**Background**

A group of rehabilitation clinics treats people who relearn walking after a stroke or spinal injury. Today two therapists move the patient's legs by hand, and tire within minutes. The group needs a robotic gait trainer: a treadmill with body-weight support and a powered leg orthosis that guides hips and knees.

**Goals**

- Patients up to 135 kg; belt speed 0.1 to 3.5 km/h.
- Hip motion from 25° forward to 15° back, knee to 70°, with a full natural swing at every belt speed. The legs yield when the patient resists.
- Fits hip-to-knee lengths of 350 to 450 mm, pelvis widths of 300 to 500 mm, and hip joints 750 to 1,000 mm above the belt.
- Carries up to 70 kg of body weight, and changes by no more than 12 kg as the body rises and falls 40 mm.
- A wheelchair 700 mm wide drives to the place of walking, on a slope of 1 in 12 at most. The patient is lifted 700 mm from there.
- One person can lower the patient with no power at all.
- Hand support on both sides; a stop button for the patient and one for the therapist.

**Constraints**

- 24 machines a year, at 60,000 EUR or less each for parts and shop work.
- While walking, it stays within 5.6 m by 2.7 m, access slope included, and 3.1 m high.
- At most 800 kg; no anchors in the floor. Everything enters through a 900 mm door.
- 230 V mains, 2,500 W.
- IEC 60601-1 and IEC 80601-2-78.
- The maker is a sheet-metal and machining shop. Its laser bed takes 3,000 mm, and no tool for a single piece may cost over 3,000 EUR.

The designer's answer:

**What the loads come to**

A patient of 135 kg pulls 1,324 N on the suspension. A leg of his weighs about 22 kg, with its centre 0.38 m below the hip: at 30° that is 22 × 9.81 × 0.38 × 0.5 = 41 N m. The leg frame, about 8 kg at 0.3 m, adds 12 N m. The shank and foot, 8.5 kg at 0.25 m, need 21 N m at the knee when held level, and the shank frame adds 3 N m. The belt drags under the full weight; with friction of 0.3 that is 400 N.

**Getting the wheelchair in and the orthosis out**

The legs of the orthosis stand where the wheelchair must go. Lifting them overhead needs a powered lift of its own and nearly all the height allowed. Over a therapist of 1.9 m hang 0.73 m of straight leg, then 0.23 m of hip cover and 0.23 m of beam and sheaves: 3.09 m before any clearance. So the orthosis hangs on a gate behind the patient, which swings 160° on two tapered roller bearings, about 1.1 m apart. Open, it reaches 1.95 m from the centre line, so the room needs about 0.75 m of free floor beyond the left cabinet.

The belt lies 240 mm high. At 1 in 12 the ramp's sheet is 2.89 m long and still fits the laser bed; a belt 20 mm higher would not allow a one-piece ramp. Kerbs stand 960 mm apart. The ramp comes off with two screws.

**A portal that is not anchored**

Two box columns, 150 × 80 × 4 mm, stand 295 mm behind the hip axis; brackets behind the left one hold the gate's hinge. Above 1,168 mm they lean forward by 345 mm and bring the beam over the patient. Cross beams tie them at the floor. The rope hangs inside the eight levelling feet, 1.01 m behind the front ones and 0.80 m ahead of the rear ones. With the gate open the orthosis hangs outside them; that tipping sum is still to be done.

**Lifting and relieving with one rope**

A winch alone cannot give steady relief: the body moves 40 mm in about 0.6 s, which needs 67 mm/s, and a winch of sensible power gives 30 mm/s. A counterweight means up to 70 kg of plates, changed by hand for each patient. Instead the 6 mm rope passes a moving sheave that two springs pull down. They give 9 N/mm together. At full preload they are stretched 170 mm: 1,530 N, halved by the two falls to 765 N, or 78 kg. At the harness the rate is 2.25 N/mm, so 40 mm changes the relief by 9 kg. A motor spindle sets the preload.

The winch gives 150 N m on a 50 mm rope radius: 3,000 N, with 4,000 N at its peak. The rope's eye holds 21 kN, 16 times the patient. The worm locks itself. With the brake lifted by hand, a handwheel on the worm pays out 5.2 mm a turn.

**Hips that rise with the step**

A vertical slide keeps the hips in one plane, but needs long rails on machined seats on a welded gate. Two parallel links of 340 mm on plain bushes cost far less. They rise and fall 200 mm, which sets the hips 710 to 1,110 mm above the belt. In exchange the hips move 65 mm back at either end.

A gas spring carries the 63 kg. With level links the weight asks 63 × 9.81 × 0.34 = 210 N m; the spring gives about 2,130 N on 100 mm, 213 N m. A lever clamps the links while the cuffs are fitted.

Across, a handwheel turns a screw with left and right threads. Both legs slide equally on two 25 mm rods, for 260 to 610 mm between the pads.

**Four equal leg drives**

A strain-wave gearbox at each joint is compact, but four of them for these peaks would take a large share of the 60,000 EUR. A worm is cheap and cannot be driven back. I use a 200 W servo motor beside a 16 × 5 ball screw that pushes a lever, with the same unit at all four joints.

At 0.64 N m and 90 % the screw pushes 720 N. The hip's arm is never under 89 mm, which gives 64 N m against the 53 needed. The knee's is about 55 mm at its least, which gives 39 N m against 24. At the peak the screw pushes 2,150 N, within the 3 kN of its load cell and the 13.5 kN of the screw. The nut runs in two angular contact bearings, each joint in two 6004. Dowels in closed slots stop each joint 2° past its range.

Speed is the weak side: 4,500 rpm gives 375 mm/s, which is 215°/s at the hip and 285°/s at the knee.

The cost aim also rules out driven ankles. Two springs and a sling lift each foot.

**The belt**

A 1.5 kW servo motor with 6:1 gearbox and 2:1 toothed belt gives 4.8 × 12 × 0.92 = 53 N m at the roller. On 46 mm that is 1,150 N against 400 N. The motor lies ahead of the front roller under a hood. The plywood deck stands on rubber buffers.

**Making 24 a year**

Plates are laser-cut, frames sawn and welded, joints turned and milled. The leg covers have eight different halves. A mould for each would break the tooling limit, so they are printed in nylon. The cabinet tops are vacuum formed over simple tools, still to be quoted against the 3,000 EUR.

**Power, stops and cables**

An isolating transformer of 2,500 VA feeds the servo drives. The stop buttons stop every drive and apply the winch brake. Opening the gate takes the torque off legs and belt, yet leaves the hoist alive to lift the patient. One 20 mm loom runs to each leg past the gate's hinge. The knee's leads cross the hip 27 mm off its axis, between two clips.

**Assembly and service**

The base is two weldments that are screwed together in the room. The portal base is 0.61 m deep; the treadmill frame is 1.08 m wide and goes through the door on edge. Rollers, belt, hood and ramp follow, then columns and beam, the hoist and both cabinets, the gate, the links and the finished legs, and last handrails, harness and monitor. Three pins, drawn from outside, free a leg drive.

**Check against the brief**

- Patient of 135 kg: hoist and rope met by calculation; beam, columns and deck still to be calculated, proof load to be tested.
- Belt speed 3.5 km/h: met, at 2,400 of 3,000 rpm. 0.1 km/h takes 69 rpm; how evenly the belt then runs is to be tested.
- Joint ranges: met, 30° forward and 20° back at the hip, 80° at the knee.
- Full swing at every speed: missed. At 3.5 km/h the knee needs an estimated 335°/s and has 285, so a full swing ends near 3 km/h. The knees need ball screws of 10 mm lead, not 5, and motor pulleys of 20 teeth, not 28, with belts to suit: 407°/s, and 27 N m against 24. Their ball nuts then turn at 3,210 rpm, not 4,500. A nut 45 mm long would stay only 0.9 mm above the load cell when the straight knee meets its stop, so the nut is to be chosen first.
- Yielding legs: ball screws without brakes can be driven back; the force is to be tested.
- Fit: met, with thighs of 340 to 460 mm and the hip widths and heights above. Cuffs need three sizes; only the middle one is designed, and the other two must be drawn before release. At a 500 mm pelvis they hold the thighs at least 310 mm apart; to be tested, and if that is too wide, the cuff rods must grow.
- Relief: missed by estimate. The 78 kg on the rope fall to 73 with the body 20 mm up, less the spreader's few kilos, so 70 kg isn't sure. The springs change it by 9 kg; at 1 % lost in each of five sheaves, friction adds 4 kg each way, which makes 17 kg against 12. Softer springs with more stretch are to be worked out; what friction in rope and sheaves really adds is to be tested.
- Wheelchair: met, 960 mm between kerbs, 1 in 12.
- Lift: missed. The hoist travels 800 mm; how much of that is left above a wheelchair's seat is to be tested, and by estimate it is too little: the leg loops rise to 1.14 m above the belt, less 0.50 m of seat, 0.15 m of let-out strap and 0.05 m of spring travel, so 0.44 m. The columns must grow by 0.26 m. That just gives 0.70 m, and the height allowed leaves 0.04 m more, so the clinics' wheelchair seats are to be measured first. The drum must be sized anew: 1.06 m of travel takes a seventh turn, and the rope would run onto it up to 3.5° askew, where it now stays under 3°.
- Lowering without power: met in principle, with about 1.2 N m at the wheel and 134 turns for 700 mm; hand force to be tested.
- Hand support: two handrails; their strength under a leaning patient is to be calculated.
- Stops: met. One is on the console and one on each handrail, as a patient with a lame right arm can't use one on the right.
- Space: met, 5.05 × 2.41 × 2.80 m with the gate shut, 3.06 m high on longer columns.
- Mass: estimated at 600 to 750 kg; to be weighed.
- Door: met. Floor: no anchors, provided the tipping sum bears it out.
- Mains: met by estimate, 2.2 kW: belt 0.5, legs 1.0 and 24 V supply 0.7 kW at most.
- Standards: to be tested.
- Cost: not costed; parts and shop hours must be priced before release. Leg drives that are equal now and will differ only in screw, pulley and belt, passive feet and printed covers serve it.

Two habits remain for the users. The gate's latch end sinks an estimated 3.5 mm under the orthosis, so the latch is set once it hangs. The pelvis straps must be undone before the gate is opened. Forgotten, they drag the patient along: each strap needs a switched buckle at the back pad, and the latch a lock that opens only with both undone, with a hand release for a mains failure. This guard is missing; the lock's place on the latch post and the way of the buckles' leads past the gate's hinge are to be worked out.

The model that follows has none of these four changes: columns with their drum, relief springs, knee drives, latch lock. All of them hold up its release.

design.py (build123d, millimetres) builds the pieces and their assembly, and ends with product, the parts list, where each made piece names the folder of its shop programs. Its other words: bodies: what moves as one, the first standing still; joins: how the copies of a body hold; joints: a tree, each at 0 in the pose drawn; stops: copies that meet at the end of a range; loops: pins that close a linkage; couples: gears, screws, belts and cables; springs: their two ends; cables: drawn only; order: each copy with the way it comes from, and how far; show: about six seconds of the product at work; slings: cloth or cord fast to two bodies; bends: pressed aside as the other moves; carries: the load of its use; yearly: how many are made in a year; spec: the ratings, loads, sizes and flows of such a product; drives: what moves each axis; tools: tool points with their payload. Part 1 of 6:

FILE: design.py
"""Treadmill gait trainer: cranked portal, rope hoist with spring unloader, swing gate and a two-leg orthosis.

x runs to the patient's left, y backward, z up; the origin lies on the floor under the middle of the hip axis.
"""
import functools
import itertools
import math
from contextlib import contextmanager

from build123d import *


X, Y, Z = Vector(1, 0, 0), Vector(0, 1, 0), Vector(0, 0, 1)
CUT = Mode.SUBTRACT
LOW = (Align.CENTER, Align.CENTER, Align.MIN)
BOTH = (1, -1)
PITCH = {3: 0.5, 4: 0.7, 5: 0.8, 6: 1, 8: 1.25, 10: 1.5, 12: 1.75, 16: 1.5}
CLEAR = {3: 3.4, 4: 4.5, 5: 5.5, 6: 6.6, 8: 9, 10: 11, 12: 13.5}

STEEL, SHEET, GALVANISED, C45 = "mild steel S235", "steel DC01", "galvanised steel DX51D", "steel C45"
ALLOY, SHAFTING, STAINLESS, BRONZE = "alloy steel 42CrMo4", "hardened shaft steel", "stainless steel 304", "phosphor bronze"
ALU, ALU_SHEET, ACETAL = "aluminium 6061-T6", "aluminium 5052-H32", "acetal (POM)"
WHITE, GREY, DARK, BLACK = "white paint", "grey paint", "dark grey paint", "black paint"
SILVER, BRIGHT, ZINC, WEBBING = "aluminium", "stainless steel", "zinc steel", "black fabric"


# ---------------------------------------------------------------- features, used inside BuildPart

def polar(r, angle):
    return r * math.cos(math.radians(angle)), r * math.sin(math.radians(angle))


def grid(xs, ys, z=0):
    return [(x, y, z) for x in xs for y in ys]


def outline(*corners, on=Plane.XY):
    """A sketch through corners (u, v) or (u, v, corner radius)."""
    with BuildSketch() as sketch:
        Polygon(*[c[:2] for c in corners], align=None)
        for corner in corners:
            if len(corner) > 2 and corner[2]:
                fillet(sketch.vertices().sort_by_distance((*corner[:2], 0))[0], corner[2])
    return on * sketch.sketch


def oblong(u0, u1, v0, v1, r=0, on=Plane.XY):
    return outline((u0, v0, r), (u1, v0, r), (u1, v1, r), (u0, v1, r), on=on)


def folded(path, t, r, on=Plane.XY):
    """The section of a sheet t thick whose middle follows path; r is the inside radius unless a corner names its own."""
    spots, left, right = [Vector(*p[:2]) for p in path], [], []
    for k, spot in enumerate(spots):
        a = (spot - spots[k - 1] if k else spots[1] - spot).normalized()
        b = (spots[k + 1] - spot).normalized() if k + 1 < len(spots) else a
        step, turn = Z.cross(a + b) * (t / 2 / (1 + a.dot(b))), a.cross(b).Z
        inside = path[k][2] if len(path[k]) > 2 else r
        for side, row in ((1, left), (-1, right)):
            corner = spot + step * side
            row.append((corner.X, corner.Y, 0 if abs(turn) < 1e-6 else inside if turn * side > 0 else inside + t))
    return outline(*right, *left[::-1], on=on)


def ring_sector(r0, r1, start, end):
    with BuildSketch() as sketch:
        with BuildLine():
            inner, outer = (CenterArc((0, 0), r, start, end - start) for r in (r0, r1))
            Line(inner @ 0, outer @ 0)
            Line(inner @ 1, outer @ 1)
        make_face()
    return sketch.sketch


def block(x0, x1, y0, y1, z0, z1, mode=Mode.ADD):
    with Locations(((x0 + x1) / 2, (y0 + y1) / 2, (z0 + z1) / 2)):
        Box(abs(x1 - x0), abs(y1 - y0), abs(z1 - z0), mode=mode)


def boss(d, at, way, length, mode=Mode.ADD):
    with Locations(Plane(Vector(*at), z_dir=way).location):
        Cylinder(d / 2, length, align=LOW, mode=mode)


def holes(d, spots, depth, way=Z):
    with Locations(*[Plane(Vector(*at), z_dir=way).location for at in spots]):
        Cylinder(d / 2, depth, align=LOW, mode=CUT)


def blind_threads(m, spots, depth, way):
    """Tapped holes; the tap drill goes three pitches deeper and ends in its point."""
    core, deep = m - PITCH[m], depth + 3 * PITCH[m]
    holes(m, spots, depth, way)
    holes(core, spots, deep, way)
    with Locations(*[Plane(Vector(*at) + way * deep, z_dir=way).location for at in spots]):
        Cone(core / 2, 0, 0.3 * core, align=LOW, mode=CUT)


def lead_ins(d, spots, way, size=0.5):
    """Chamfers or countersinks of 90 degrees at the mouths of holes."""
    with Locations(*[Plane(Vector(*at), z_dir=way).location for at in spots]):
        Cone(d / 2 + size, d / 2, size, align=LOW, mode=CUT)


def rivet_seats(m, spots, way):
    """Countersunk holes for rivet nuts in a tube's wall."""
    holes(m + 3, spots, 6, way)
    lead_ins(m + 3, spots, way, 1.5)


def square_hole(at, way, side, depth):
    with Locations(aim(at, way)):
        Box(side, side, depth, align=LOW, mode=CUT)


def turned(*corners, mode=Mode.ADD):
    """A revolve about z through corners (diameter, z) or (diameter, z, chamfer)."""
    spots, points = [Vector(c[0] / 2, c[1]) for c in corners], []
    for k, (spot, corner) in enumerate(zip(spots, corners)):
        near = (spots[k - 1], spots[(k + 1) % len(spots)])
        points += [spot + (n - spot).normalized() * corner[2] for n in near] if len(corner) > 2 else [spot]
    revolve(outline(*[(p.X, p.Y) for p in points], on=Plane.XZ), Axis.Z, mode=mode)


def sleeve(d, bore, z0, z1, edge=0.3):
    turned(*[(a, z, edge) if edge and a else (a, z) for a, z in ((bore, z0), (d, z0), (d, z1), (bore, z1))])


def box_tube(section, length, start=0, end=0):
    """Box section (along x, along y, wall) from z = 0 to length; a mitre moves its end by tan(angle) times x."""
    w, h, wall = section
    with BuildSketch(Plane.XY.offset(-w)) as ring:
        RectangleRounded(w, h, 2 * wall)
        RectangleRounded(w - 2 * wall, h - 2 * wall, wall, mode=CUT)
    extrude(ring.sketch, length + 2 * w)
    a, b = (w * math.tan(math.radians(m)) for m in (start, end))
    extrude(outline((-w, -a), (w, a), (w, length + b), (-w, length - b), on=Plane.XZ), h, both=True, mode=Mode.INTERSECT)


def bent_tube(d, wall, path, r):
    """Rod or tube along a path of corners, bent to r on its centre line."""
    with BuildLine() as line:
        FilletPolyline(*path, radius=r)
    with BuildSketch(Plane(Vector(*path[0]), z_dir=Vector(*path[1]) - Vector(*path[0]))) as section:
        Circle(d / 2)
        if wall:
            Circle(d / 2 - wall, mode=CUT)
    sweep(section.sketch, line.wire())


def rounded_box(plan, open_z, end_z, r):
    """A prism from open_z to end_z, rounded all round at end_z."""
    with BuildPart(mode=Mode.PRIVATE) as box:
        extrude(Pos(0, 0, min(open_z, end_z)) * plan, abs(end_z - open_z), dir=Z)
        fillet(box.faces().sort_by(Axis.Z)[-(end_z > open_z)].edges(), r)
    return box.part


def hexagon(flats, z0, z1, mode=Mode.ADD):
    extrude(outline(*[polar(flats / math.sqrt(3), 60 * k) for k in range(6)], on=Plane.XY.offset(z0)), z1 - z0, dir=Z, mode=mode)


# ---------------------------------------------------------------- the parts list and the order of assembly

PIECES, PLACES, BODIES = {}, {}, {"frame": []}
JOINS, JOINTS, STOPS, LOOPS, COUPLES, DRIVES, SPRINGS, SLINGS, BENDS, CABLES, ORDER = ([] for _ in range(11))
BENCHES = [ORDER]


def listed(name, entry):
    def note(function):
        make = functools.cache(function)
        make.piece, PIECES[name] = name, entry
        return make
    return note


def made(name, material, finish, **more):
    return listed(name, {"folder": name.lower().replace(" ", "_"), "material": material, "finish": finish, **more})


def bought(name, what, material, finish, grams, **more):
    return listed(name, {"bought": what, "material": material, "finish": finish, "grams": grams, **more})


def webbing(name, what, grams):
    return bought(name, f"sewn polyester webbing band, {what}", "polyester fabric", WEBBING, grams, flexible=True)


def threads(m, spots, way, length, male=False, pitch=None):
    return [{"male": male, "d": m, "pitch": pitch or PITCH[m], "from": list(Vector(*at)), "to": list(Vector(*at) + way * length)} for at in spots]


def aim(at, z=Z, x=None):
    """A place whose z axis, and if given whose x axis, point those ways."""
    return Plane(Vector(*at), x_dir=x or (Y if abs(Vector(z).X) > 0.99 else X if abs(Vector(z).X) < 1e-6 else None), z_dir=z).location


def step(names, way, travel, in_place=None, then=None):
    """One step of the order; then is a second move, for what leaves its place round a corner."""
    how = {"from": [round(v, 6) for v in way], "travel": travel} if way is not None and BENCHES[-1] else {}
    how = {"in_place": in_place} if in_place else how if then is None else {"path": [list(way * travel), list(then)]}
    BENCHES[-1].append({"put": names, **how})


class Mount:
    """A body and a frame of reference on it: places copies, and notes the step that brings them."""

    def __init__(self, body, place=Location()):
        self.body, self.place = body, place
        BODIES.setdefault(body, [])

    def on(self, place=Location(), body=None):
        return Mount(body or self.body, self.place * place)

    def point(self, *at):
        return [round(v, 4) for v in (self.place * Pos(*at)).position]

    def way(self, way):
        return (self.place * Pos(way)).position - self.place.position

    def add(self, make, place=Location()):
        PLACES.setdefault(make.piece, []).append(self.place * place)
        BODIES[self.body].append(f"{make.piece}-{len(PLACES[make.piece])}")
        return BODIES[self.body][-1]

    def put(self, make, place=Location(), way=Z, travel=60, in_place=None, **joins):
        """One copy that comes from way; joins such as weld=[copies] tie it to what is there."""
        name = self.add(make, place)
        step([name], self.way(way), travel, in_place)
        JOINS.extend([name, other, kind] for kind, others in joins.items() for other in ([others] if isinstance(others, str) else others))
        return name

    def unit(self, parts, place=Location(), way=Z, travel=60):
        """The parts of one bought unit in one step: (make, body) or (make, body, place in the unit)."""
        names = [self.on(place, part[1]).add(part[0], *part[2:]) for part in parts]
        step(names, self.way(way), travel)
        return names

    def screws(self, make, spots, way, then=None, travel=None):
        """Screws or nuts that seat at spots and come from way."""
        names = [self.add(make, aim(at, way)) for at in spots]
        step(names, self.way(way), travel or getattr(make, "length", 20) + 4, then=then and self.way(then))
        return names

    def nuts(self, make, spots, way, host):
        """Rivet nuts or clinch nuts that are set in host."""
        JOINS.extend([name, host, make.join] for name in self.screws(make, spots, way))

    def joint(self, name, kind, moves, at, axis, span=None, **more):
        JOINTS.append({"name": name, "type": kind, "on": self.body, "moves": moves.body, "at": self.point(*at),
                       "axis": list(self.way(axis)), **({"range": list(span)} if span else {}), **more})
        return name

    def via(self, at, way):
        """A point of a cable and the way that it runs there."""
        return [self.body, self.point(*at), list(self.way(Vector(way).normalized()))]

    def run(self, r, *corners):
        """The points of a cable that runs straight from corner to corner, with bends of radius r."""
        spots = [Vector(*c) for c in corners]
        legs = [b - a for a, b in zip(spots, spots[1:])]
        points = [self.via(spots[0], legs[0])]
        for spot, a, b in zip(spots[1:], legs, legs[1:]):
            cut = min(r * math.tan(math.radians(a.get_angle(b)) / 2), 0.49 * a.length, 0.49 * b.length)
            points += [self.via(spot - a.normalized() * cut, a), self.via(spot + b.normalized() * cut, b)] * (cut > 0.5)
        return points + [self.via(spots[-1], legs[-1])]

    def knob(self, m, length, tip, way):
        """A star knob that comes from way and bears with its tip."""
        return self.put(star_knob(m, length), aim(Vector(*tip) + way * length, way), way, length + 4)

    def collar(self, bore, place, way, travel, shaft=(), lever=False):
        """A clamping collar with its screw, or with a lever."""
        with group(f"collar {bore}, {len(PLACES.get(clamp_collar(bore).piece, ())) + 1}", self.way(way), travel):
            name = self.put(clamp_collar(bore), place, clamp=shaft)
            self.on(place).screws(clamp_lever(6, 16) if lever else cap_screw(6, 14), [((bore + COLLARS[bore]) / 4, 4, COLLAR_W / 2)], Y)
        return name


@contextmanager
def group(name, way=Z, travel=200, then=None):
    """What is put inside is built aside, and then brought in from way."""
    BENCHES.append([])
    yield
    steps = BENCHES.pop()
    BENCHES[-1].append({"group": name, "steps": steps})
    first = not any("put" in s for s in BENCHES[-1])
    step(["@" + name], None if first else way, travel, then=then)


def stop(joint, at, *between):
    STOPS.append({"joint": joint, "at": at, "between": list(between)})


def cable(d, *through, finish="black rubber"):
    CABLES.append({"d": d, "finish": finish, "through": list(through)})


def copies(make):
    return [place * make() for place in PLACES[make.piece]]


# ---------------------------------------------------------------- standard parts

KEY = {3: 2.5, 4: 3, 5: 4, 6: 5, 8: 6, 10: 8, 12: 10}
SMALL_KEY = {3: 2, 4: 2.5, 5: 3, 6: 4, 8: 5, 10: 6}
CAP_HEAD = {3: 5.5, 4: 7, 5: 8.5, 6: 10, 8: 13, 10: 16, 12: 18}
BUTTON_HEAD = {3: 5.7, 4: 7.6, 5: 9.5, 6: 10.5, 8: 14, 10: 17.5}
LOCK_NUT = {5: (8, 4.7, 6.2), 6: (10, 5.2, 7), 8: (13, 6.8, 9.2), 10: (16, 8.4, 11.4), 12: (18, 10.8, 14.4)}  # flats, hexagon, height
CLINCH = {3: (4.2, 6.3, 1.5), 4: (5.4, 7.9, 2)}  # shank, body, height
COLLARS, COLLAR_W = {20: 40, 25: 45, 35: 57, 40: 60}, 15  # outside by bore
WASHER_T = 1.6
TIGHT, SNUG = 0.02, 0.01  # seats of bearing rings that turn: N7 in a bore, k5 on a shaft
BEARINGS = {6004: (20, 42, 12), 6204: (20, 47, 14), 6205: (25, 52, 15)}


def standard_screw(kind, norm, m, length, head):
    @listed(f"{kind} M{m}x{length}", {"bought": f"{norm} M{m}x{length}"})
    def make():
        with BuildPart() as screw:
            turned((0, -length), (m, -length, min(0.12 * m, 0.6)), (m, 0), (0, 0))
            head()
        return screw.part
    make.length = length
    return make


@functools.cache
def cap_screw(m, length):
    def head():
        turned((0, 0), (CAP_HEAD[m], 0), (CAP_HEAD[m], m, 0.1 * m), (0, m))
        hexagon(KEY[m], 0.45 * m, m, CUT)
    return standard_screw("Cap screw", "ISO4762", m, length, head)


@functools.cache
def button_screw(m, length):
    def head():
        turned((0, 0), (BUTTON_HEAD[m], 0), (BUTTON_HEAD[m], 0.08 * m), (0.82 * BUTTON_HEAD[m], 0.32 * m), (0.5 * BUTTON_HEAD[m], 0.55 * m), (0, 0.55 * m))
        hexagon(SMALL_KEY[m], 0.1 * m, m, CUT)
    return standard_screw("Button screw", "ISO7380", m, length, head)


@functools.cache
def sunk_screw(m, length):
    def head():
        turned((0, -0.62 * m), (m, -0.62 * m), (2.24 * m, 0), (0, 0))
        hexagon(SMALL_KEY[m], -0.45 * m, 0, CUT)
    return standard_screw("Countersunk screw", "ISO10642", m, length, head)


@functools.cache
def set_screw(m, length):
    return standard_screw("Set screw", "ISO4026", m, length, lambda: hexagon(m / 2, -0.45 * m, 0, CUT))


@functools.cache
def lock_nut(m):
    @listed(f"Lock nut M{m}", {"bought": f"ISO7040 M{m}"})
    def make():
        flats, body, height = LOCK_NUT[m]
        with BuildPart() as nut:
            hexagon(flats, 0, body)
            turned((0, body), (flats - 1, body), (flats - 1, height, 1), (0, height))
            Hole(m / 2)
        return nut.part
    return make


@functools.cache
def rivet_nut(m):
    body, length = m + 3, m + 9

    @bought(f"Rivet nut M{m}", f"blind rivet nut M{m}, countersunk head, sheet 1.5-4.5, steel", "steel", ZINC, 0.8 * m, threads=threads(m, [(0, 0, -8)], -Z, length - 8))
    def make():
        with BuildPart() as nut:  # as set, without the collar behind the wall
            turned((m, -length), (body, -length, 0.4), (body, -1.5), (body + 3, 0), (m + 0.3, 0), (m + 0.3, -8), (m, -8))
        return nut.part
    make.length, make.join = length, "crimp"
    return make


@functools.cache
def clinch_nut(m):
    @listed(f"Clinch nut M{m}", {"bought": f"CLINCH M{m}"})
    def make():
        shank, body, high = CLINCH[m]
        with BuildPart() as nut:
            turned((m, -0.9), (shank, -0.9), (shank, 0), (body, 0), (body, high), (m, high))
        return nut.part
    make.length, make.join = 4, "press"
    return make


@functools.cache
def bearing(number, ring):
    @listed(f"Bearing {number} {ring} ring", {"bought": f"BEARING {number}"})
    def make():
        bore, outside, width = BEARINGS[number]
        shoulder = bore + 0.32 * (outside - bore)
        with BuildPart() as race:
            sleeve(*((shoulder, bore) if ring == "inner" else (outside, shoulder + 0.4)), 0, width)
        return race.part
    return make


def rings(number, inner, outer):
    return [(bearing(number, "inner"), inner.body), (bearing(number, "outer"), outer.body)]


@functools.cache
def flanged_bush(bore, outside, length):
    @bought(f"Flanged bush {bore}x{length}", f"flanged plain bush {bore} x {outside} x {length}, PTFE lined", "steel with PTFE lining", "bronze", round(0.02 * bore * length, 1))
    def make():
        with BuildPart() as bush:
            turned((bore + 0.05, 1 - length), (outside + 0.05, 1 - length, 0.3), (outside + 0.05, 0), (outside + 6, 0), (outside + 6, 1), (bore + 0.05, 1, 0.4))
        return bush.part
    return make


@functools.cache
def clamp_collar(bore):
    outside = COLLARS[bore]
    slit = ((bore + outside) / 4, -0.8, COLLAR_W / 2)

    @bought(f"Clamp collar {bore}", f"one-piece clamping shaft collar {bore} x {outside} x {COLLAR_W}", "steel", "blackened steel", round(0.083 * (outside ** 2 - bore ** 2)), threads=threads(6, [slit], -Y, 11))
    def make():
        with BuildPart() as collar:
            sleeve(outside, bore, 0, COLLAR_W, 0.6)
            block(0, outside, -0.8, 0.8, 0, COLLAR_W, CUT)
            holes(6, [slit], 25, -Y)
            holes(CLEAR[6], [slit], 25, Y)
            holes(10.5, [(slit[0], 4, slit[2])], 25, Y)
        return collar.part
    return make


LEVERS = {6: (45, 37), 8: (63, 83)}  # reach, grams


@functools.cache
def clamp_lever(m, length):
    reach, grams = LEVERS[m]

    @bought(f"Clamping lever M{m}x{length}", f"adjustable clamping lever M{m} x {length}, lever {reach} mm", "zinc", "black paint", grams, threads=threads(m, [(0, 0, 0)], -Z, length, True))
    def make():
        seat, neck, hub, top = (16, 6, 18.5, 26) if m == 8 else (10, 20, 14, 36)
        with BuildPart() as lever:
            turned((0, -length), (m, -length, 0.6), (m, 0), (seat, 0), (seat, neck), (hub, neck), (hub, top, 2), (0, top))
            extrude(outline((4, top - 13), (reach, top + 5, 3), (reach, top + 13, 3), (4, top - 1), on=Plane.XZ), m / 2 + 1, both=True)
        return lever.part
    return make


STAR_KNOBS = {6: (32, 21, 12, 10, 16), 8: (40, 26, 14, 13, 30)}  # diameter, height, hub, its height, grams


@functools.cache
def star_knob(m, length):
    d, high, hub, neck, grams = STAR_KNOBS[m]

    @bought(f"Star knob M{m}x{length}", f"star knob DIN 6336, {d} mm, M{m} x {length}", "PA6", "black plastic", grams, threads=threads(m, [(0, 0, 0)], -Z, length, True))
    def make():
        with BuildPart() as knob:
            turned((0, -length), (m, -length, 0.6), (m, 0), (hub, 0), (hub, neck), (d, neck, 1), (d, high, 2), (0, high))
            holes(d / 4, [(*polar(0.55 * d, 360 / 7 * k), neck) for k in range(7)], high)
        return knob.part
    return make


@functools.cache
def washer(m):
    @listed(f"Washer M{m}", {"bought": f"ISO7089 M{m}"})
    def make():
        with BuildPart() as ring:
            sleeve(2 * m, m + 0.4, 0, WASHER_T, 0)
        return ring.part
    return make


@functools.cache
def dowel(d, length):
    @listed(f"Dowel {d}x{length}", {"bought": f"ISO2338 {d}x{length}"})
    def make():
        with BuildPart() as pin:
            sleeve(d, 0, 0, length, d / 10)
        return pin.part
    return make


@functools.cache
def tube_plug(d, wall):
    @bought(f"Tube plug {d}", f"ribbed end plug for round tube {d} x {wall}", "LDPE", "white plastic", 6)
    def make():
        shank = d - 2 * wall + 0.08
        with BuildPart() as plug:
            turned((0, 0), (shank - 5, 0), (shank - 5, -12), (shank, -12, 1), (shank, 0), (d, 0), (d, 4, 2), (0, 4))
        return plug.part
    return make


EARTH_LUG = (0, -18, 2.8)  # where the wire leaves it


@listed("Earth stud", {"bought": "STUD M5x16"})
def make_earth_stud():
    with BuildPart() as stud:
        turned((0, 0), (5, 0), (5, 16, 0.6), (0, 16))
    return stud.part


@bought("Earth lock washer", "serrated lock washer DIN 6798 A 5.3", "spring steel", ZINC, 0.3)
def make_earth_washer():
    with BuildPart() as washer:
        sleeve(10, 5.3, 0, 0.6, 0)
    return washer.part


@bought("Earth lug", "crimped ring lug M5 for 2.5 mm2", "copper", "tin", 1.5)
def make_earth_lug():
    with BuildPart() as lug:
        sleeve(10, 5.3, 0, 0.8, 0)
        block(-2.5, 2.5, -12, -4, 0, 0.8)
        boss(5, EARTH_LUG, Y, 9)
    return lug.part


def fit_earth(mount, sheet=None, thick=0):
    """A lug and a lock washer on bare metal: on a stud of its own in a sheet, or under a screw of its own."""
    if sheet:
        mount.put(make_earth_stud, Pos(0, 0, -thick), -Z, 20, press=sheet)
    mount.put(make_earth_washer, travel=20)
    mount.put(make_earth_lug, Pos(0, 0, 0.6), Z, 20)
    mount.screws(lock_nut(5) if sheet else button_screw(5, 8), [(0, 0, 1.4)], Z)


@functools.cache
def bore_circlip(bore, groove, thick):
    @bought(f"Circlip {bore}", f"internal circlip DIN 472 {bore} x {thick}", "spring steel", "blackened steel", 8, flexible=True)
    def make():
        with BuildPart() as clip:
            extrude(ring_sector(bore / 2 - 2.5, groove / 2, 15, 345), thick, dir=Z)
            holes(2, [polar(bore / 2 - 0.8, 21 * s) for s in BOTH], thick)
        return clip.part
    return make


HTD = {5: (0.57, 2.1, 1.2), 8: (0.69, 3.4, 1.9)}  # by pitch: land under the pitch line, tooth depth, back over the pitch line


def toothed_rim(pitch, teeth, z0, face):
    """The teeth and both flanges of an HTD pulley, from z0 upward."""
    land, depth, _ = HTD[pitch]
    tip = teeth * pitch / math.tau - land
    with BuildSketch(Plane.XY.offset(z0 + 1.5)) as rim:
        Circle(tip)
        with PolarLocations(tip, teeth, start_angle=90 + 180 / teeth):
            Polygon((1, -0.42 * pitch), (1, 0.42 * pitch), (-depth - 0.1, 0.2 * pitch), (-depth - 0.1, -0.2 * pitch), align=None, mode=CUT)
    extrude(rim.sketch, face)
    for z in (z0, z0 + 1.5 + face):
        boss(round(2 * tip + 6), (0, 0, z), Z, 1.5)


def toothed_belt(pitch, teeth1, teeth2, centres, width):
    """An HTD belt round pulleys at the origin and at x = centres, its width centred on z = 0."""
    land, depth, back = HTD[pitch]
    r1, r2 = (n * pitch / math.tau for n in (teeth1, teeth2))
    lean = math.degrees(math.asin((r1 - r2) / centres))

    def loop(h):
        a, b = Vector(*polar(r1 + h, 90 - lean)), Vector(*polar(r2 + h, 90 - lean)) + X * centres
        with BuildLine() as line:
            Line(a, b)
            ThreePointArc(b, (centres + r2 + h, 0), (b.X, -b.Y))
            Line((b.X, -b.Y), (a.X, -a.Y))
            ThreePointArc((a.X, -a.Y), (-r1 - h, 0), a)
        return line.wire(), a, b

    extrude(Face(loop(back)[0], [loop(-land)[0]]), width / 2, both=True)
    _, a, b = loop(-land)
    run, tooth = (b - a).normalized(), [(-0.33 * pitch, 0.1), (-0.16 * pitch, -depth), (0.16 * pitch, -depth), (0.33 * pitch, 0.1)]
    spots = [[a + run * ((k + 0.5) * pitch + u) + Z.cross(run) * v for u, v in tooth] for k in range(2, int((b - a).length / pitch) - 2)]
    extrude([outline(*[(p.X, s * p.Y) for p in row]).face() for row in spots for s in BOTH], width / 2, both=True)  # teeth in mesh left out


# ---------------------------------------------------------------- base and treadmill

FRAME = Mount("frame")
BASE_TOP, CROSS_SECTION, SIDE_SECTION = 100, (60, 60, 3), (50, 80, 4)
SIDE_X, TREAD_FRONT, TREAD_REAR = 385, -1120, 860
SIDE_TOP, TREAD_HALF = BASE_TOP + SIDE_SECTION[1], SIDE_X + SIDE_SECTION[0] / 2
ROLLER_YS, ROLLER_D, ROLLER_HALF, AXLE_D = (-820, 780), 90, 295, 25
ROLLER_Z, BELT_T, BELT_HALF = SIDE_TOP + AXLE_D / 2, 2.5, 280
DRIVE_TEETH, DRIVE_CENTRES, DRIVE_X = (44, 22), 186, 301
MOTOR_Y = ROLLER_YS[0] - DRIVE_CENTRES
CROSS_BEAM_YS, CROSS_BEAM_HALF, CROSS_MEMBER_YS, FOOT_XS = (60, 440), 1170, (MOTOR_Y, 800), (800, 375)
BUFFERS, BUFFER_H, DECK_T, DECK_ENDS = grid((SIDE_X, -SIDE_X), (-620, -220, 180, 580)), 30, 25, (-758, 725)
DECK_TOP, STEP_HALF, STEP_T = SIDE_TOP + BUFFER_H + DECK_T, 480, 3
HOOD_T, HOOD_SCREW_YS, RAMP_SCREW_Y, SIDE_SCREW_Z = 1.5, (-1080, -800), 845, 140
COLUMN_X, COLUMN_Y, TIE_T, FOOT_T = 785, 295, 15, 12
COLUMN_BOLTS = grid((-245, -160, -75, 15), (-115, 115))
POLE = (-520, -1250)
POLE_BOLTS = [polar(72, 45 + 90 * k) for k in range(4)]
GEARBOX_SCREWS, MOTOR_PLATE_X = [polar(50, 90 * k) for k in range(4)], 276  # three screws lie outside the belt, and one between its runs
MOTOR_TAKE_UP, MOTOR_SLACK = 4, 12  # the belt lifts over the small pulley's flange at 10 of slack
TAB_GAPS, TAB_T = {-1: AXLE_D / 2, 1: 28}, 10  # the front axle is screwed fast; the rear one takes up 15
RAMP_T, PAN_T, PAN_Y, PAN_GROMMET = 4, 2, -745, (-322, 150)
NIP_SCREWS = grid((-270, -90, 90, 270), (853,))
FRAME_LUG_T, FRAME_BOLT_X = 12, TREAD_HALF + 24  # treadmill and portal base come apart here, and each goes through a door
HUB_LENGTH, HUB_LAND, HUB_SPIGOT, HUB_BORE, CROWN = 100, 20, 25, 30, 1.2
BEARER_XS, BEARER_PAD_T = (302, 470), 3


def cross_tube(half, foot, bolts=()):
    with BuildPart() as beam:
        box_tube(CROSS_SECTION, 2 * half)
        holes(14, [(0, 0, half + s * foot) for s in BOTH], 40, -Y)
        for x in bolts:
            rivet_seats(8, [(0, CROSS_SECTION[1] / 2, half + x)], -Y)
    return beam.part


@made("Cross beam", STEEL, WHITE)
def make_cross_beam():
    return cross_tube(CROSS_BEAM_HALF, FOOT_XS[0], (FRAME_BOLT_X, -FRAME_BOLT_X))


@made("Cross member", STEEL, WHITE)
def make_cross_member():
    return cross_tube(TREAD_HALF, FOOT_XS[1])


@made("Side beam", STEEL, WHITE)
def make_side_beam():
    with BuildPart() as beam:
        box_tube(SIDE_SECTION, TREAD_REAR - TREAD_FRONT)
        rivet_seats(8, [(0, SIDE_SECTION[1] / 2, y - TREAD_FRONT) for x, y, _ in BUFFERS if x > 0], -Y)
        for s in BOTH:
            rivet_seats(6, [(s * SIDE_SECTION[0] / 2, 0, y - TREAD_FRONT) for y in (*HOOD_SCREW_YS, RAMP_SCREW_Y)], -X * s)
    return beam.part


@made("Frame lug", STEEL, WHITE)
def make_frame_lug():
    with BuildPart() as lug:
        extrude(outline((TREAD_HALF, -30), (FRAME_BOLT_X + 20, -22, 8), (FRAME_BOLT_X + 20, 22, 8), (TREAD_HALF, 30)), FRAME_LUG_T, dir=Z)
        holes(10, [(FRAME_BOLT_X, 0)], FRAME_LUG_T)
    return lug.part


@made("Foot pad", STEEL, WHITE)
def make_foot_pad():
    with BuildPart() as pad:
        extrude(oblong(-30, 30, -22, 22, 4), 12, dir=Z)
        Hole(6)
    return pad.part


@bought("Levelling foot", "levelling foot M12 x 40, base 60 with rubber pad and jam nut, 600 kg", "steel and rubber", "black rubber", 130, threads=threads(12, [(0, 0, 22)], Z, 40, True))
def make_levelling_foot():
    with BuildPart() as foot:
        turned((0, 0), (60, 0), (60, 6), (24, 14), (12, 14), (12, 62, 1), (0, 62))
        hexagon(17, 14, 22)
        hexagon(18, 22, 28)  # its jam nut
    return foot.part


@made("Tie plate", STEEL, WHITE)
def make_tie_plate():
    with BuildPart() as plate:
        extrude(oblong(-275, 50, -255, 255, 10), TIE_T, dir=Z)
        for y0, y1 in ((-260, -150), (-80, 80), (150, 260)):
            extrude(oblong(-215, -50, y0 - 20 * (y0 < -255), y1 + 20 * (y1 > 255), 15), TIE_T, dir=Z, mode=CUT)
        holes(12, COLUMN_BOLTS, TIE_T)
    return plate.part


@made("Pole outrigger", STEEL, WHITE)
def make_pole_outrigger():
    inside, back = -SIDE_X + 25 - POLE[0], MOTOR_Y - 30 - POLE[1]
    with BuildPart() as plate:
        extrude(outline((-90, -90, 80), (90, -90, 60), (inside, 100, 20), (inside, back), (70, back), (-90, 70, 60)), 12, dir=Z)
        holes(8, POLE_BOLTS, 12)
        Hole(20)
    return plate.part


@made("Motor plate", STEEL, WHITE)
def make_motor_plate():
    foot = BASE_TOP - ROLLER_Z
    with BuildPart() as plate:
        with BuildSketch():
            add(outline((-24, foot), (24, foot), (78, -36, 15), (78, 66, 25), (-70, 66, 25), (-70, -42, 15)))
            with Locations(((MOTOR_SLACK - MOTOR_TAKE_UP) / 2, 0)):  # slots tighten the belt
                SlotCenterToCenter(MOTOR_SLACK + MOTOR_TAKE_UP, 62.5, mode=CUT)
                with Locations(*GEARBOX_SCREWS):
                    SlotCenterToCenter(MOTOR_SLACK + MOTOR_TAKE_UP, CLEAR[8], mode=CUT)
        extrude(amount=10)
    return plate.part


@made("Tension tab", STEEL, WHITE)
def make_tension_tab():
    with BuildPart() as tab:
        extrude(outline((-17, 0), (17, 0), (17, 30, 6), (-17, 30, 6)), TAB_T, dir=Z)
        holes(CLEAR[10], [(0, AXLE_D / 2)], TAB_T)
    return tab.part


@made("Rail bearer", STEEL, WHITE)
def make_rail_bearer():
    inside, outside = (x - SIDE_X for x in BEARER_XS)
    top = DECK_TOP + 2 - BEARER_PAD_T - SIDE_TOP
    with BuildPart() as bearer:  # the rear axle's tension tab; its head carries the foot rail behind the deck
        extrude(outline((-17, 0), (17, 0), (17, top - 16, 6), (outside, top - 16, 3), (outside, top), (inside, top), (inside, top - 16, 3), (-17, top - 16, 6)), TAB_T, dir=Z)
        holes(CLEAR[10], [(0, AXLE_D / 2)], TAB_T)
    return bearer.part


@made("Bearer pad", "rubber", "black rubber")
def make_bearer_pad():
    with BuildPart() as pad:
        extrude(oblong(*BEARER_XS, -TAB_T / 2, TAB_T / 2, 2), BEARER_PAD_T, dir=Z)
    return pad.part


@made("Roller tube", STEEL, ZINC)
def make_roller_tube():
    with BuildPart() as tube:  # cold-drawn precision tube, EN 10305-1
        sleeve(ROLLER_D, ROLLER_D - 6, HUB_LENGTH - ROLLER_HALF, ROLLER_HALF - HUB_LENGTH, 0)
    return tube.part


HUB_SCREWS = [polar(35, 45 + 90 * k) for k in range(4)]


@made("Roller hub", ALU, SILVER)
def make_roller_hub():
    (_, seat, width), spigot, end = BEARINGS[6205], ROLLER_D - 6.1, -HUB_LENGTH - HUB_SPIGOT
    with BuildPart() as hub:  # its taper is the crown that centres the belt, turned in one set-up with the bearing seat
        turned((HUB_BORE, end), (spigot, end, 1), (spigot, -HUB_LENGTH), (ROLLER_D, -HUB_LENGTH), (ROLLER_D, HUB_LAND - HUB_LENGTH), (ROLLER_D - CROWN, 0, 1),
               (seat - TIGHT, 0, 0.5), (seat - TIGHT, -width), (44, -width), (44, -width - 3), (HUB_BORE, -width - 3))
        blind_threads(6, HUB_SCREWS, 12, -Z)
    return hub.part


@made("Roller axle", C45, "blackened steel")
def make_roller_axle():
    with BuildPart() as axle:  # bright bar, h9, not hardened
        sleeve(AXLE_D, 0, 4 - TREAD_HALF, TREAD_HALF - 4, 0)
        holes(10, [(-AXLE_D, 0, s * SIDE_X) for s in BOTH], 2 * AXLE_D, X)
    return axle.part


@made("Distance tube", STEEL, ZINC)
def make_distance_tube():
    half = ROLLER_HALF - BEARINGS[6205][2]
    with BuildPart() as tube:  # between the inner rings, so that the collars don't load the balls
        sleeve(AXLE_D + 3, AXLE_D + 1, -half, half, 0)
    return tube.part


@made("Roller spacer", STEEL, ZINC)
def make_roller_spacer():
    with BuildPart() as spacer:
        sleeve(32, AXLE_D + 0.2, 0, 44)
    return spacer.part


@bought("Roller pulley", "timing pulley HTD 8M, 44 teeth, 30 mm belt, bored 46, four bolt holes", "aluminium", SILVER, 520)
def make_roller_pulley():
    with BuildPart() as pulley:
        boss(ROLLER_D, (0, 0, 0), Z, DRIVE_X - ROLLER_HALF)
        toothed_rim(8, DRIVE_TEETH[0], DRIVE_X - ROLLER_HALF, 33)
        Hole(23)
        holes(88, [(0, 0, 10)], 40)
        holes(CLEAR[6], HUB_SCREWS, 10)
    return pulley.part


@bought("Gearbox pulley", "timing pulley HTD 8M, 22 teeth, 30 mm belt, bore 25, keyway", "steel", "blackened steel", 520, threads=threads(6, [(0, 12.5, -6)], Y, 10))
def make_gearbox_pulley():
    with BuildPart() as pulley:
        boss(45, (0, 0, -12), Z, 12)
        toothed_rim(8, DRIVE_TEETH[1], 0, 33)
        Hole(12.5)
        block(0, 15.8, -4, 4, -12, 36, CUT)
        holes(6, [(0, 0, -6)], 30, Y)
    return pulley.part


@bought("Drive belt", "timing belt HTD 8M, 30 wide, endless, 640 long, 80 teeth", "rubber", "black rubber", 105, flexible=True)
def make_drive_belt():
    with BuildPart() as belt:
        toothed_belt(8, *DRIVE_TEETH, DRIVE_CENTRES, 30)
    return belt.part


@bought("Walking belt", "endless treadmill belt, two-ply, 560 x 3490 x 2.5", "rubber", "#45484c rubber", 5200, flexible=True)
def make_walking_belt():
    with BuildPart() as belt:
        with BuildSketch(Plane.YZ):
            SlotCenterToCenter(ROLLER_YS[1] - ROLLER_YS[0], ROLLER_D + 2 * BELT_T)
            SlotCenterToCenter(ROLLER_YS[1] - ROLLER_YS[0], ROLLER_D, mode=CUT)
        extrude(amount=BELT_HALF, both=True)
    return belt.part


BELT_MOTOR = "AC servo motor 230 V 1.5 kW, 4.8 N m, 3000 rpm, with encoder and 6:1 planetary gearbox"


@bought("Belt motor", BELT_MOTOR, "aluminium and steel", BLACK, 11500, threads=threads(8, GEARBOX_SCREWS, -Z, 16))
def make_belt_motor():
    with BuildPart() as motor:
        turned((0, -115), (115, -115), (115, 0, 1), (62, 0), (62, 4, 0.5), (0, 4))
        extrude(oblong(-58, 58, -58, 58, 14, on=Plane.XY.offset(-115)), 175, dir=-Z)
        with Locations(*grid((-58, 58), range(-36, 37, 12), -205), *grid(range(-36, 37, 12), (-58, 58), -205)):
            Box(6, 6, 130, mode=CUT)  # cooling fins
        boss(90, (0, 0, -290), -Z, 35)
        holes(25.2, [(0, 0, -100)], 104)
        holes(8, GEARBOX_SCREWS, 16, -Z)
    return motor.part


@bought("Belt motor shaft", BELT_MOTOR, "steel", "bright steel", 620)
def make_belt_motor_shaft():
    with BuildPart() as shaft:
        sleeve(25, 0, -99.9, 61, 1)
        block(0, 15.5, -4, 4, 16, 56)
    return shaft.part


@bought("Deck buffer", "rubber buffer mount 40 x 30 M8, stud and tapped hole", "rubber with steel plates", "black rubber", 85,
        threads=threads(8, [(0, 0, 0)], -Z, 23, True) + threads(8, [(0, 0, BUFFER_H)], -Z, 12))
def make_deck_buffer():
    with BuildPart() as buffer:
        turned((0, -23), (8, -23, 0.6), (8, 0), (40, 0), (40, BUFFER_H), (8, BUFFER_H), (8, BUFFER_H - 12), (0, BUFFER_H - 12))
    return buffer.part


@made("Deck", "plywood", BLACK)
def make_deck():
    with BuildPart() as deck:
        extrude(oblong(1 - TREAD_HALF, TREAD_HALF - 1, *DECK_ENDS, 10), DECK_T, dir=Z)
        holes(CLEAR[8], BUFFERS, DECK_T)
    return deck.part


@made("Deck liner", ACETAL, "black plastic")
def make_deck_liner():
    with BuildPart() as liner:
        extrude(oblong(1 - TREAD_HALF, TREAD_HALF - 1, *DECK_ENDS, 10), 2, dir=Z)
        holes(CLEAR[8], BUFFERS, 2)
    return liner.part


@functools.cache
def foot_rail(side):
    @made(f"{side.title()} foot rail", ALU_SHEET, DARK)
    def make():
        s = 1 if side == "left" else -1
        with BuildPart() as rail:
            path = [(s * (ROLLER_HALF + 4), STEP_T / 2), (s * STEP_HALF, STEP_T / 2), (s * STEP_HALF, -125)]
            extrude(folded(path, STEP_T, 6, on=Plane.XZ.offset(-DECK_ENDS[0] - 8)), RAMP_SCREW_Y - 15 - DECK_ENDS[0] - 8, dir=Y)
            holes(CLEAR[8], [at for at in BUFFERS if at[0] * s > 0], STEP_T)
            extrude(oblong(ROLLER_YS[1] - 110, ROLLER_YS[1] + 20, -62, -30, 15, on=Plane.YZ), 500, dir=X * s, mode=CUT)  # shows the rear axle
        return rail.part
    return make


HOOD = [(TREAD_FRONT - 3, BASE_TOP + 4), (TREAD_FRONT - 3, 245), (TREAD_FRONT + 45, 285), (DECK_ENDS[0] - 35, 285), (DECK_ENDS[0] + 4, 248)]


@made("Motor hood", SHEET, DARK)
def make_motor_hood():
    with BuildPart() as hood:
        extrude(folded(HOOD, HOOD_T, 2.5, on=Plane.YZ), TREAD_HALF, both=True)
        with BuildSketch(Plane.XZ.offset(-TREAD_FRONT)):
            with Locations((0, 175)), GridLocations(20, 0, 16, 1):
                SlotOverall(80, 6, rotation=90)
        extrude(amount=6, mode=CUT)
    return hood.part


@made("Hood end", SHEET, DARK)
def make_hood_end():
    with BuildPart() as end:
        extrude(outline((HOOD[0][0] - 2, HOOD[0][1]), (HOOD[-1][0] + 2, HOOD[0][1], 3), (HOOD[-1][0] + 2, HOOD[-1][1] + 2, 3), (HOOD[3][0] + 1, HOOD[3][1] + 2, 5),
                        (HOOD[2][0] - 1, HOOD[2][1] + 2, 5), (HOOD[1][0] - 2, HOOD[1][1] + 1, 5)), 2, dir=Z)
        holes(CLEAR[6], [(y, SIDE_SCREW_Z) for y in HOOD_SCREW_YS], 2)
    return end.part


@made("Motor pan", SHEET, WHITE)
def make_motor_pan():
    floor, belt = BASE_TOP + 9, ROLLER_Z - ROLLER_D / 2 - BELT_T
    with BuildPart() as pan:  # shuts the drive bay below and behind
        extrude(folded([(TREAD_FRONT, floor), (PAN_Y, floor), (PAN_Y, DECK_TOP - DECK_T - 6)], PAN_T, 3, on=Plane.YZ), SIDE_X - SIDE_SECTION[0] / 2, both=True)
        extrude(oblong(MOTOR_PLATE_X - 2, MOTOR_PLATE_X + 12, MOTOR_Y - 36, MOTOR_Y + 36, 2), floor + 5, dir=Z, mode=CUT)
        extrude(oblong(-BELT_HALF - 8, BELT_HALF + 8, belt - 5, DECK_TOP, 5, on=Plane.XZ.offset(-PAN_Y)), 5, both=True, mode=CUT)
        holes(40, [(PAN_GROMMET[0], PAN_Y - 5, PAN_GROMMET[1])], 10, Y)
    return pan.part


@made("Nip guard", STAINLESS, BLACK)
def make_nip_guard():
    with BuildPart() as guard:  # set 4 off the belt, wherever the rear roller stands
        with BuildSketch():
            add(oblong(-ROLLER_HALF, ROLLER_HALF, ROLLER_YS[1] + 20, 865, 5))
            with Locations(*[(x, y - 7.5) for x, y, _ in NIP_SCREWS]):
                SlotCenterToCenter(15, CLEAR[6], rotation=90, mode=CUT)
        extrude(amount=3)
    return guard.part


BELT_TOP = ROLLER_Z + ROLLER_D / 2 + BELT_T
RAMP_RUN, RAMP_KNEE, RAMP_TOE_Z, KERB_H = 12, 885, 2.5, 50  # 1 in 12, for a wheelchair; the ramp comes off with two screws
RAMP_TOE = RAMP_KNEE + RAMP_RUN * (BELT_TOP - RAMP_T / 2 - RAMP_TOE_Z)
RAMP = [(RAMP_SCREW_Y - 11, BELT_TOP - RAMP_T / 2), (RAMP_KNEE, BELT_TOP - RAMP_T / 2), (RAMP_TOE, RAMP_TOE_Z)]
RIB_WINDOWS, RIB_WINDOW, RIB_CHORD = range(905, 2400, 360), 330, 26


@made("Ramp", ALU_SHEET, DARK)
def make_ramp():
    with BuildPart() as ramp:
        extrude(folded(RAMP, RAMP_T, 6, on=Plane.YZ), STEP_HALF, both=True)
        holes(CLEAR[6], NIP_SCREWS, BELT_TOP)
    return ramp.part


def under_ramp(y):
    return BELT_TOP - RAMP_T - max(y - RAMP_KNEE, 0) / RAMP_RUN


def ramp_rib(front):
    end = RAMP_TOE - 90
    with BuildPart() as rib:
        extrude(outline((front, 0, 5), (end, 0), *[(y, under_ramp(y)) for y in (end, RAMP_KNEE, front)]), 5, dir=Z)
        for near in RIB_WINDOWS:
            far = near + RIB_WINDOW
            extrude(outline((near, RIB_CHORD, 12), (far, RIB_CHORD, 12), *[(y, under_ramp(y) - RIB_CHORD, 12) for y in (far, near)]), 5, dir=Z, mode=CUT)
        holes(CLEAR[6], [(RAMP_SCREW_Y, SIDE_SCREW_Z)], 5)
    return rib.part


@made("Ramp kerb", ALU_SHEET, DARK)
def make_ramp_kerb():
    front, high = RAMP[0][0], RAMP_T + KERB_H
    with BuildPart() as kerb:
        extrude(outline(*[(y, under_ramp(y)) for y, _ in RAMP], (RAMP_TOE - 40, under_ramp(RAMP_TOE - 40) + high, 30),
                        (RAMP_KNEE, under_ramp(RAMP_KNEE) + high), (front, under_ramp(front) + high, 25)), RAMP_T, dir=Z)
    return kerb.part


@bought("Ramp tread", "self-adhesive anti-slip grit sheet, class R13, 900 x 2750 x 1", "PVC", "#45484c rubber", 1900)
def make_ramp_tread():
    with BuildPart() as tread:
        extrude(oblong(-450, 450, 30, 2780, 25), 1, dir=Z)
    return tread.part


@made("Ramp side", ALU_SHEET, DARK)
def make_ramp_side():
    return ramp_rib(RAMP[0][0])


@made("Ramp rib", ALU_SHEET, DARK)
def make_ramp_rib():
    return ramp_rib(TREAD_REAR)


@made("Floor rib", STEEL, WHITE)
def make_floor_rib():
    half = CROSS_SECTION[0] / 2
    with BuildPart() as rib:  # takes the rope's pull under the hoist
        extrude(oblong(CROSS_BEAM_YS[0] + half, CROSS_BEAM_YS[1] - half, BASE_TOP - 50, BASE_TOP), 8, dir=Z)
    return rib.part


def build_base():
    """Two weldments with their feet: the portal's base, and the treadmill's frame that is screwed onto it."""
    feet = []

    def cross(make, y, half, foot, onto):
        tube = FRAME.put(make, aim((-half, y, BASE_TOP - CROSS_SECTION[1] / 2), X), -Z, weld=onto)
        for s in BOTH:
            FRAME.put(make_foot_pad, Pos(s * foot, y, BASE_TOP - CROSS_SECTION[1] - 12), -Z, 20, weld=tube)
            feet.append(Pos(s * foot, y, 0))
        return tube

    beams = [cross(make_cross_beam, CROSS_BEAM_YS[0], CROSS_BEAM_HALF, FOOT_XS[0], [])]
    ties = [FRAME.put(make_tie_plate, aim((s * COLUMN_X, COLUMN_Y, BASE_TOP), Z, X * s), weld=beams) for s in BOTH]
    beams.append(cross(make_cross_beam, CROSS_BEAM_YS[1], CROSS_BEAM_HALF, FOOT_XS[0], ties))
    floors = [cabinet(s).put(cabinet_floor(name), Pos(0, 0, BASE_TOP), weld=beams) for s, name in zip(BOTH, ("console", "hoist"))]
    FRAME.put(make_floor_rib, aim((ROPE_X - 20, 0, 0), X), -Z, weld=[floors[1], *beams])
    for y, beam in zip(CROSS_BEAM_YS, beams):
        FRAME.nuts(rivet_nut(8), [(s * FRAME_BOLT_X, y, BASE_TOP) for s in BOTH], Z, beam)
    with group("treadmill frame", Z, 100):
        front = cross(make_cross_member, CROSS_MEMBER_YS[0], TREAD_HALF, FOOT_XS[1], [])
        sides = [FRAME.put(make_side_beam, aim((s * SIDE_X, TREAD_FRONT, SIDE_SCREW_Z), Y, -X), weld=front) for s in BOTH]
        cross(make_cross_member, CROSS_MEMBER_YS[1], TREAD_HALF, FOOT_XS[1], sides)
        for s, side in zip(BOTH, sides):
            for y in CROSS_BEAM_YS:
                FRAME.put(make_frame_lug, aim((0, y, BASE_TOP), Z, X * s), X * s, weld=side)
            FRAME.put(make_tension_tab, aim((s * SIDE_X, ROLLER_YS[0] - TAB_GAPS[-1], SIDE_TOP), -Y), weld=side)
            rear = ROLLER_YS[1] + TAB_GAPS[1] + TAB_T / 2
            bearer = FRAME.put(make_rail_bearer, aim((s * SIDE_X, rear + s * TAB_T / 2, SIDE_TOP), -Y * s, X * s), weld=side)
            FRAME.put(make_bearer_pad, aim((0, rear, DECK_TOP + 2 - BEARER_PAD_T), Z, X * s), glue=bearer)
        pan = FRAME.put(make_motor_pan, travel=120, weld=sides)
        FRAME.put(make_motor_plate, aim((MOTOR_PLATE_X, MOTOR_Y, ROLLER_Z), X), weld=front)
        FRAME.put(make_pole_outrigger, Pos(*POLE, BASE_TOP - 12), -Y, weld=[sides[1], front])
        for s, side in zip(BOTH, sides):
            FRAME.nuts(rivet_nut(8), [(x, y, SIDE_TOP) for x, y, _ in BUFFERS if x * s > 0], Z, side)
            FRAME.nuts(rivet_nut(6), [(s * TREAD_HALF, y, SIDE_SCREW_Z) for y in (*HOOD_SCREW_YS, RAMP_SCREW_Y)], X * s, side)
        FRAME.put(make_grommet, aim((PAN_GROMMET[0], PAN_Y + PAN_T / 2, PAN_GROMMET[1]), -Y), Y, 15, snap=pan)
    FRAME.screws(button_screw(8, 30), grid((FRAME_BOLT_X, -FRAME_BOLT_X), CROSS_BEAM_YS, BASE_TOP + FRAME_LUG_T), Z)
    step([FRAME.add(make_levelling_foot, place) for place in feet], -Z, 45)

def build_treadmill():
    tubes = []
    for name, y, k in zip(("front roller", "rear roller"), ROLLER_YS, (-1, 1)):
        fixed = FRAME.on(Pos(0, y, ROLLER_Z))
        roller = fixed.on(body=name)
        with group(name, Z, 150):
            tubes.append(roller.put(make_roller_tube, aim((0, 0, 0), X)))
            hubs = [roller.put(make_roller_hub, aim((s * ROLLER_HALF, 0, 0), X * s), X * s, 40, glue=tubes[-1]) for s in BOTH]  # retaining compound
            fixed.put(make_distance_tube, aim((0, 0, 0), X), X, 600)
            for s, hub in zip(BOTH, hubs):
                JOINS.append([fixed.unit(rings(6205, fixed, roller), aim((s * ROLLER_HALF, 0, 0), -X * s), X * s, 25)[1], hub, "press"])
            if k < 0:
                wheel = roller.put(make_roller_pulley, aim((ROLLER_HALF, 0, 0), X), X, 20)
                roller.screws(cap_screw(6, 20), [(ROLLER_HALF + 10, *at) for at in HUB_SCREWS], X)
            axle = fixed.put(make_roller_axle, aim((0, 0, 0), X), X, 800)
            for s in BOTH:
                fixed.put(make_roller_spacer, aim((s * ROLLER_HALF, 0, 0), X * s), X * s, 120)
                fixed.collar(25, aim((s * (ROLLER_HALF + 44), 0, 0), X * s), X * s, 80, axle)
        fixed.screws(cap_screw(10, 55 if k > 0 else 35), [(s * SIDE_X, k * (TAB_GAPS[k] + TAB_T), 0) for s in BOTH], Y * k)
        fixed.joint("treadmill" if k < 0 else name, "hinge", roller, (0, 0, 0), -X)
    drive = FRAME.on(Pos(0, MOTOR_Y, ROLLER_Z))
    shaft = drive.on(body="belt motor shaft")
    with group("belt motor", -X, 80):
        motor = drive.unit([(make_belt_motor, "frame"), (make_belt_motor_shaft, shaft.body)], aim((MOTOR_PLATE_X, 0, 0), X))
        pinion = shaft.put(make_gearbox_pulley, aim((DRIVE_X, 0, 0), X), X)
        shaft.screws(set_screw(6, 10), [(DRIVE_X - 6, 0, 22.5)], Z)
    # The endless belt hangs on the roller's pulley before the axle is screwed down, and is lifted on with the motor slid back.
    belt = FRAME.put(make_drive_belt, aim((DRIVE_X + 18, ROLLER_YS[0], ROLLER_Z), X, -Y), in_place="wound")
    drive.screws(washer(8), [(MOTOR_PLATE_X + 10, *at) for at in GEARBOX_SCREWS], X)
    for spots, travel in ((GEARBOX_SCREWS[:3], 150), (GEARBOX_SCREWS[3:], 30)):
        drive.screws(cap_screw(8, 25), [(MOTOR_PLATE_X + 10 + WASHER_T, *at) for at in spots], X, travel=travel)
    FRAME.screws(make_deck_buffer, [(x, y, SIDE_TOP) for x, y, _ in BUFFERS], Z)
    FRAME.put(make_deck, Pos(0, 0, DECK_TOP - DECK_T))
    FRAME.put(make_deck_liner, Pos(0, 0, DECK_TOP))
    walk = FRAME.put(make_walking_belt, Pos(0, sum(ROLLER_YS) / 2, ROLLER_Z), in_place="wound")  # endless: deck and rollers are slid into it
    for side in ("left", "right"):
        FRAME.put(foot_rail(side), Pos(0, 0, DECK_TOP + 2), Z, 150)
    FRAME.screws(button_screw(8, 40), [(x, y, DECK_TOP + 2 + STEP_T) for x, y, _ in BUFFERS], Z)
    with group("motor hood", Z, 200):
        hood = FRAME.put(make_motor_hood)
        for s in BOTH:
            FRAME.put(make_hood_end, aim((s * (TREAD_HALF + 1) - 1, 0, 0), X), X * s, weld=hood)
    with group("ramp", Y, 100):
        ramp = FRAME.put(make_ramp)
        for make, x in ((make_ramp_rib, 0), (make_ramp_rib, 230), (make_ramp_rib, -230), (make_ramp_side, TREAD_HALF + 2.5), (make_ramp_side, -TREAD_HALF - 2.5)):
            FRAME.put(make, aim((x - 2.5, 0, 0), X), -Z, weld=ramp)
        for s in BOTH:
            FRAME.put(make_ramp_kerb, aim((s * (STEP_HALF + RAMP_T / 2) - RAMP_T / 2, 0, 0), X), X * s, weld=ramp)
        FRAME.put(make_ramp_tread, aim((0, *RAMP[1]), Vector(0, 1, RAMP_RUN).normalized()) * Pos(0, 0, RAMP_T / 2), glue=ramp)
        FRAME.put(make_nip_guard, Pos(0, 0, BELT_TOP))
        FRAME.screws(button_screw(6, 20), [(x, y, BELT_TOP + 3) for x, y, _ in NIP_SCREWS], Z)
        FRAME.screws(lock_nut(6), [(x, y, BELT_TOP - RAMP_T) for x, y, _ in NIP_SCREWS], -Z)
    for s in BOTH:
        FRAME.screws(button_screw(6, 20), [(s * (TREAD_HALF + 2), y, SIDE_SCREW_Z) for y in HOOD_SCREW_YS] + [(s * (TREAD_HALF + 5), RAMP_SCREW_Y, SIDE_SCREW_Z)], X * s)

    drive.joint("belt motor", "hinge", shaft, (MOTOR_PLATE_X, 0, 0), -X)
    COUPLES.append({"follows": "belt motor", "drive": "treadmill", "between": [pinion, wheel], "belt": belt})
    COUPLES.append({"follows": "rear roller", "drive": "treadmill", "between": tubes[::-1], "belt": walk})
    # 4.8 N m x 6 x 2 at 92 %; 1200 degrees a second are 3.5 km/h
    DRIVES.append({"joint": "treadmill", "by": motor, "rated": 53, "peak": 120, "speed": 1200, "brake": False})


# ---------------------------------------------------------------- portal: two cranked columns and the top beam
# A column's length is drawn along z, with its depth along x.

COLUMN_SECTION, LEAN, CRANK = (150, 80, 4), 27.5, 345
COLUMN_FOOT, KNEE_Z, COLUMN_TOP = BASE_TOP + TIE_T + FOOT_T, 1168, 2539
SLANT = CRANK / math.sin(math.radians(LEAN))
UPPER_Y, SHOULDER_Z = COLUMN_Y - CRANK, KNEE_Z + SLANT * math.cos(math.radians(LEAN))
COLUMN_IN, COLUMN_OUT, COLUMN_HALF = COLUMN_X - COLUMN_SECTION[1] / 2, COLUMN_X + COLUMN_SECTION[1] / 2, COLUMN_SECTION[0] / 2
# each length: its size, its two mitres, where it starts (y, z) and its lean
LENGTHS = {"lower": (KNEE_Z - COLUMN_FOOT, 0, LEAN / 2, (COLUMN_Y, COLUMN_FOOT), 0),
           "middle": (SLANT, -LEAN / 2, -LEAN / 2, (COLUMN_Y, KNEE_Z), LEAN),
           "upper": (COLUMN_TOP - SHOULDER_Z, LEAN / 2, 0, (UPPER_Y, SHOULDER_Z), 0)}
DUCT_W, DUCT_T, DUCT_LAP, DUCT_FOOT = 92, 1.5, 24, 1094 - COLUMN_FOOT
DUCT_SCREW_Y = COLUMN_SECTION[1] / 2 - 13
DUCT_SCREWS = {"lower": (DUCT_FOOT + 14, DUCT_FOOT + 42), "middle": (90, 660), "upper": (90, 620)}
FLANGE_T, BEAM_FLANGE_T, FLANGE_BOLTS = 12, 15, grid((-75, 15), (-98, 98))
BEAM_SECTION, BEAM_ENDS, BEAM_Y = (200, 80, 4), (-935, 830), UPPER_Y - 4
BEAM_TOP = COLUMN_TOP + FLANGE_T + BEAM_FLANGE_T + BEAM_SECTION[1]
CANOPY_SCREW_XS, CANOPY_H, CANOPY_LAP, CANOPY_T = (-880, -330, 225, 775), 150, 30, 2
HANG_STRAPS = {"Short": (39, 490), "Long": (96, 715)}  # where along the beam, length
ROPE_D, SHEAVE_R, SHEAVE_GAP, SHEAVE_BOSS, CHEEK_T, CHEEK_H = 6, 60, 17, 15, 6, 68  # 2 between a sheave's rim and its keeper or fork: slack rope stays in
KEEPER_T, DOUBLER_T = 2, 10
ROPE_X, DROP = -884, (0, 0)
RISE, ROPE_EXIT = (ROPE_X, UPPER_Y - SHEAVE_R), (*DROP, BEAM_TOP - 4)
RAIL_POST_OFFSET, RAIL_POST_Y, RAIL_POST_D, RAIL_FOOT_Z, RAIL_HEAD_Z = -2, 40, 32, 640, 1425
RAIL_FOOT_SCREWS, RAIL_HEAD_SCREWS = (-42, 42), (400, 430)
LATCH_POST, LATCH_POST_D, LATCH_CLAMP_ZS, LATCH_CLAMP_SCREW, POST_FOOT_Z = (-715, 342), 35, (420, 790), 38, 315
CABINET_X, CABINET_BOLTS = 845, [(y, z) for y in (250, 340) for z in (200, 820)]
HARNESS_HOOK_Z, HOOK_FOOT_T, HOOK_SCREWS = 1890, 4, [(17, 50), (-17, 50)]
# Screws close the spare accessory holes on the columns' left faces: across and along each length
BLANKING_SCREWS = {("hoist", "lower"): [(6, 970), (15, 640 - COLUMN_FOOT), (15, 540 - COLUMN_FOOT)], ("hoist", "middle"): [(25, 180)], ("hoist", "upper"): [(32, 145), (32, 418)], ("console", "middle"): [(44, 105), (55, 60)]}
POST_FOOT_SCREWS = [(-16, -46), (20, 17)]
PEG_AT = (-COLUMN_IN, 5, 2232)
GUSSET, GUSSET_LID_T = [(-40, 0), (-40, 185), (-270, 60), (-270, 0)], 3


def column_place(s, part):
    *_, start, lean = LENGTHS[part]
    return Pos(s * COLUMN_X, *start) * Rot(lean, 0, 0) * aim((0, 0, 0), Z, Y)


def column_nuts(side, part):
    """The rivet nuts of the rail post and of the latch post's clamps: the way that they face, and their places."""
    rail = {"lower": [RAIL_FOOT_Z + z - COLUMN_FOOT for z in RAIL_FOOT_SCREWS], "middle": RAIL_HEAD_SCREWS}.get(part)
    if rail:
        yield -X, [(-COLUMN_HALF, RAIL_POST_OFFSET * (1 if side == "hoist" else -1), z) for z in rail]
    if (side, part) == ("hoist", "lower"):
        yield -Y, [(LATCH_POST[1] - COLUMN_Y, -COLUMN_SECTION[1] / 2, z + LATCH_CLAMP_SCREW * s - COLUMN_FOOT) for z in LATCH_CLAMP_ZS for s in BOTH]


@functools.cache
def column(side, part):
    @made(f"{side.title()} column {part}", STEEL, WHITE)
    def make():
        with BuildPart() as tube:
            box_tube(COLUMN_SECTION, *LENGTHS[part][:3])
            for way, spots in column_nuts(side, part):
                rivet_seats(8, spots, -way)
            if side == "hoist":
                holes(4, [(-80, DUCT_SCREW_Y, z) for z in DUCT_SCREWS[part]], 160, X)
            if (side, part) in BLANKING_SCREWS:
                holes(6, [(x, 0, z) for x, z in BLANKING_SCREWS[side, part]], 50, -Y)
            if (side, part) == ("console", "upper"):
                holes(6, [(x, 0, HARNESS_HOOK_Z + z - SHOULDER_Z) for x, z in HOOK_SCREWS], 50, -Y)
        return tube.part
    return make
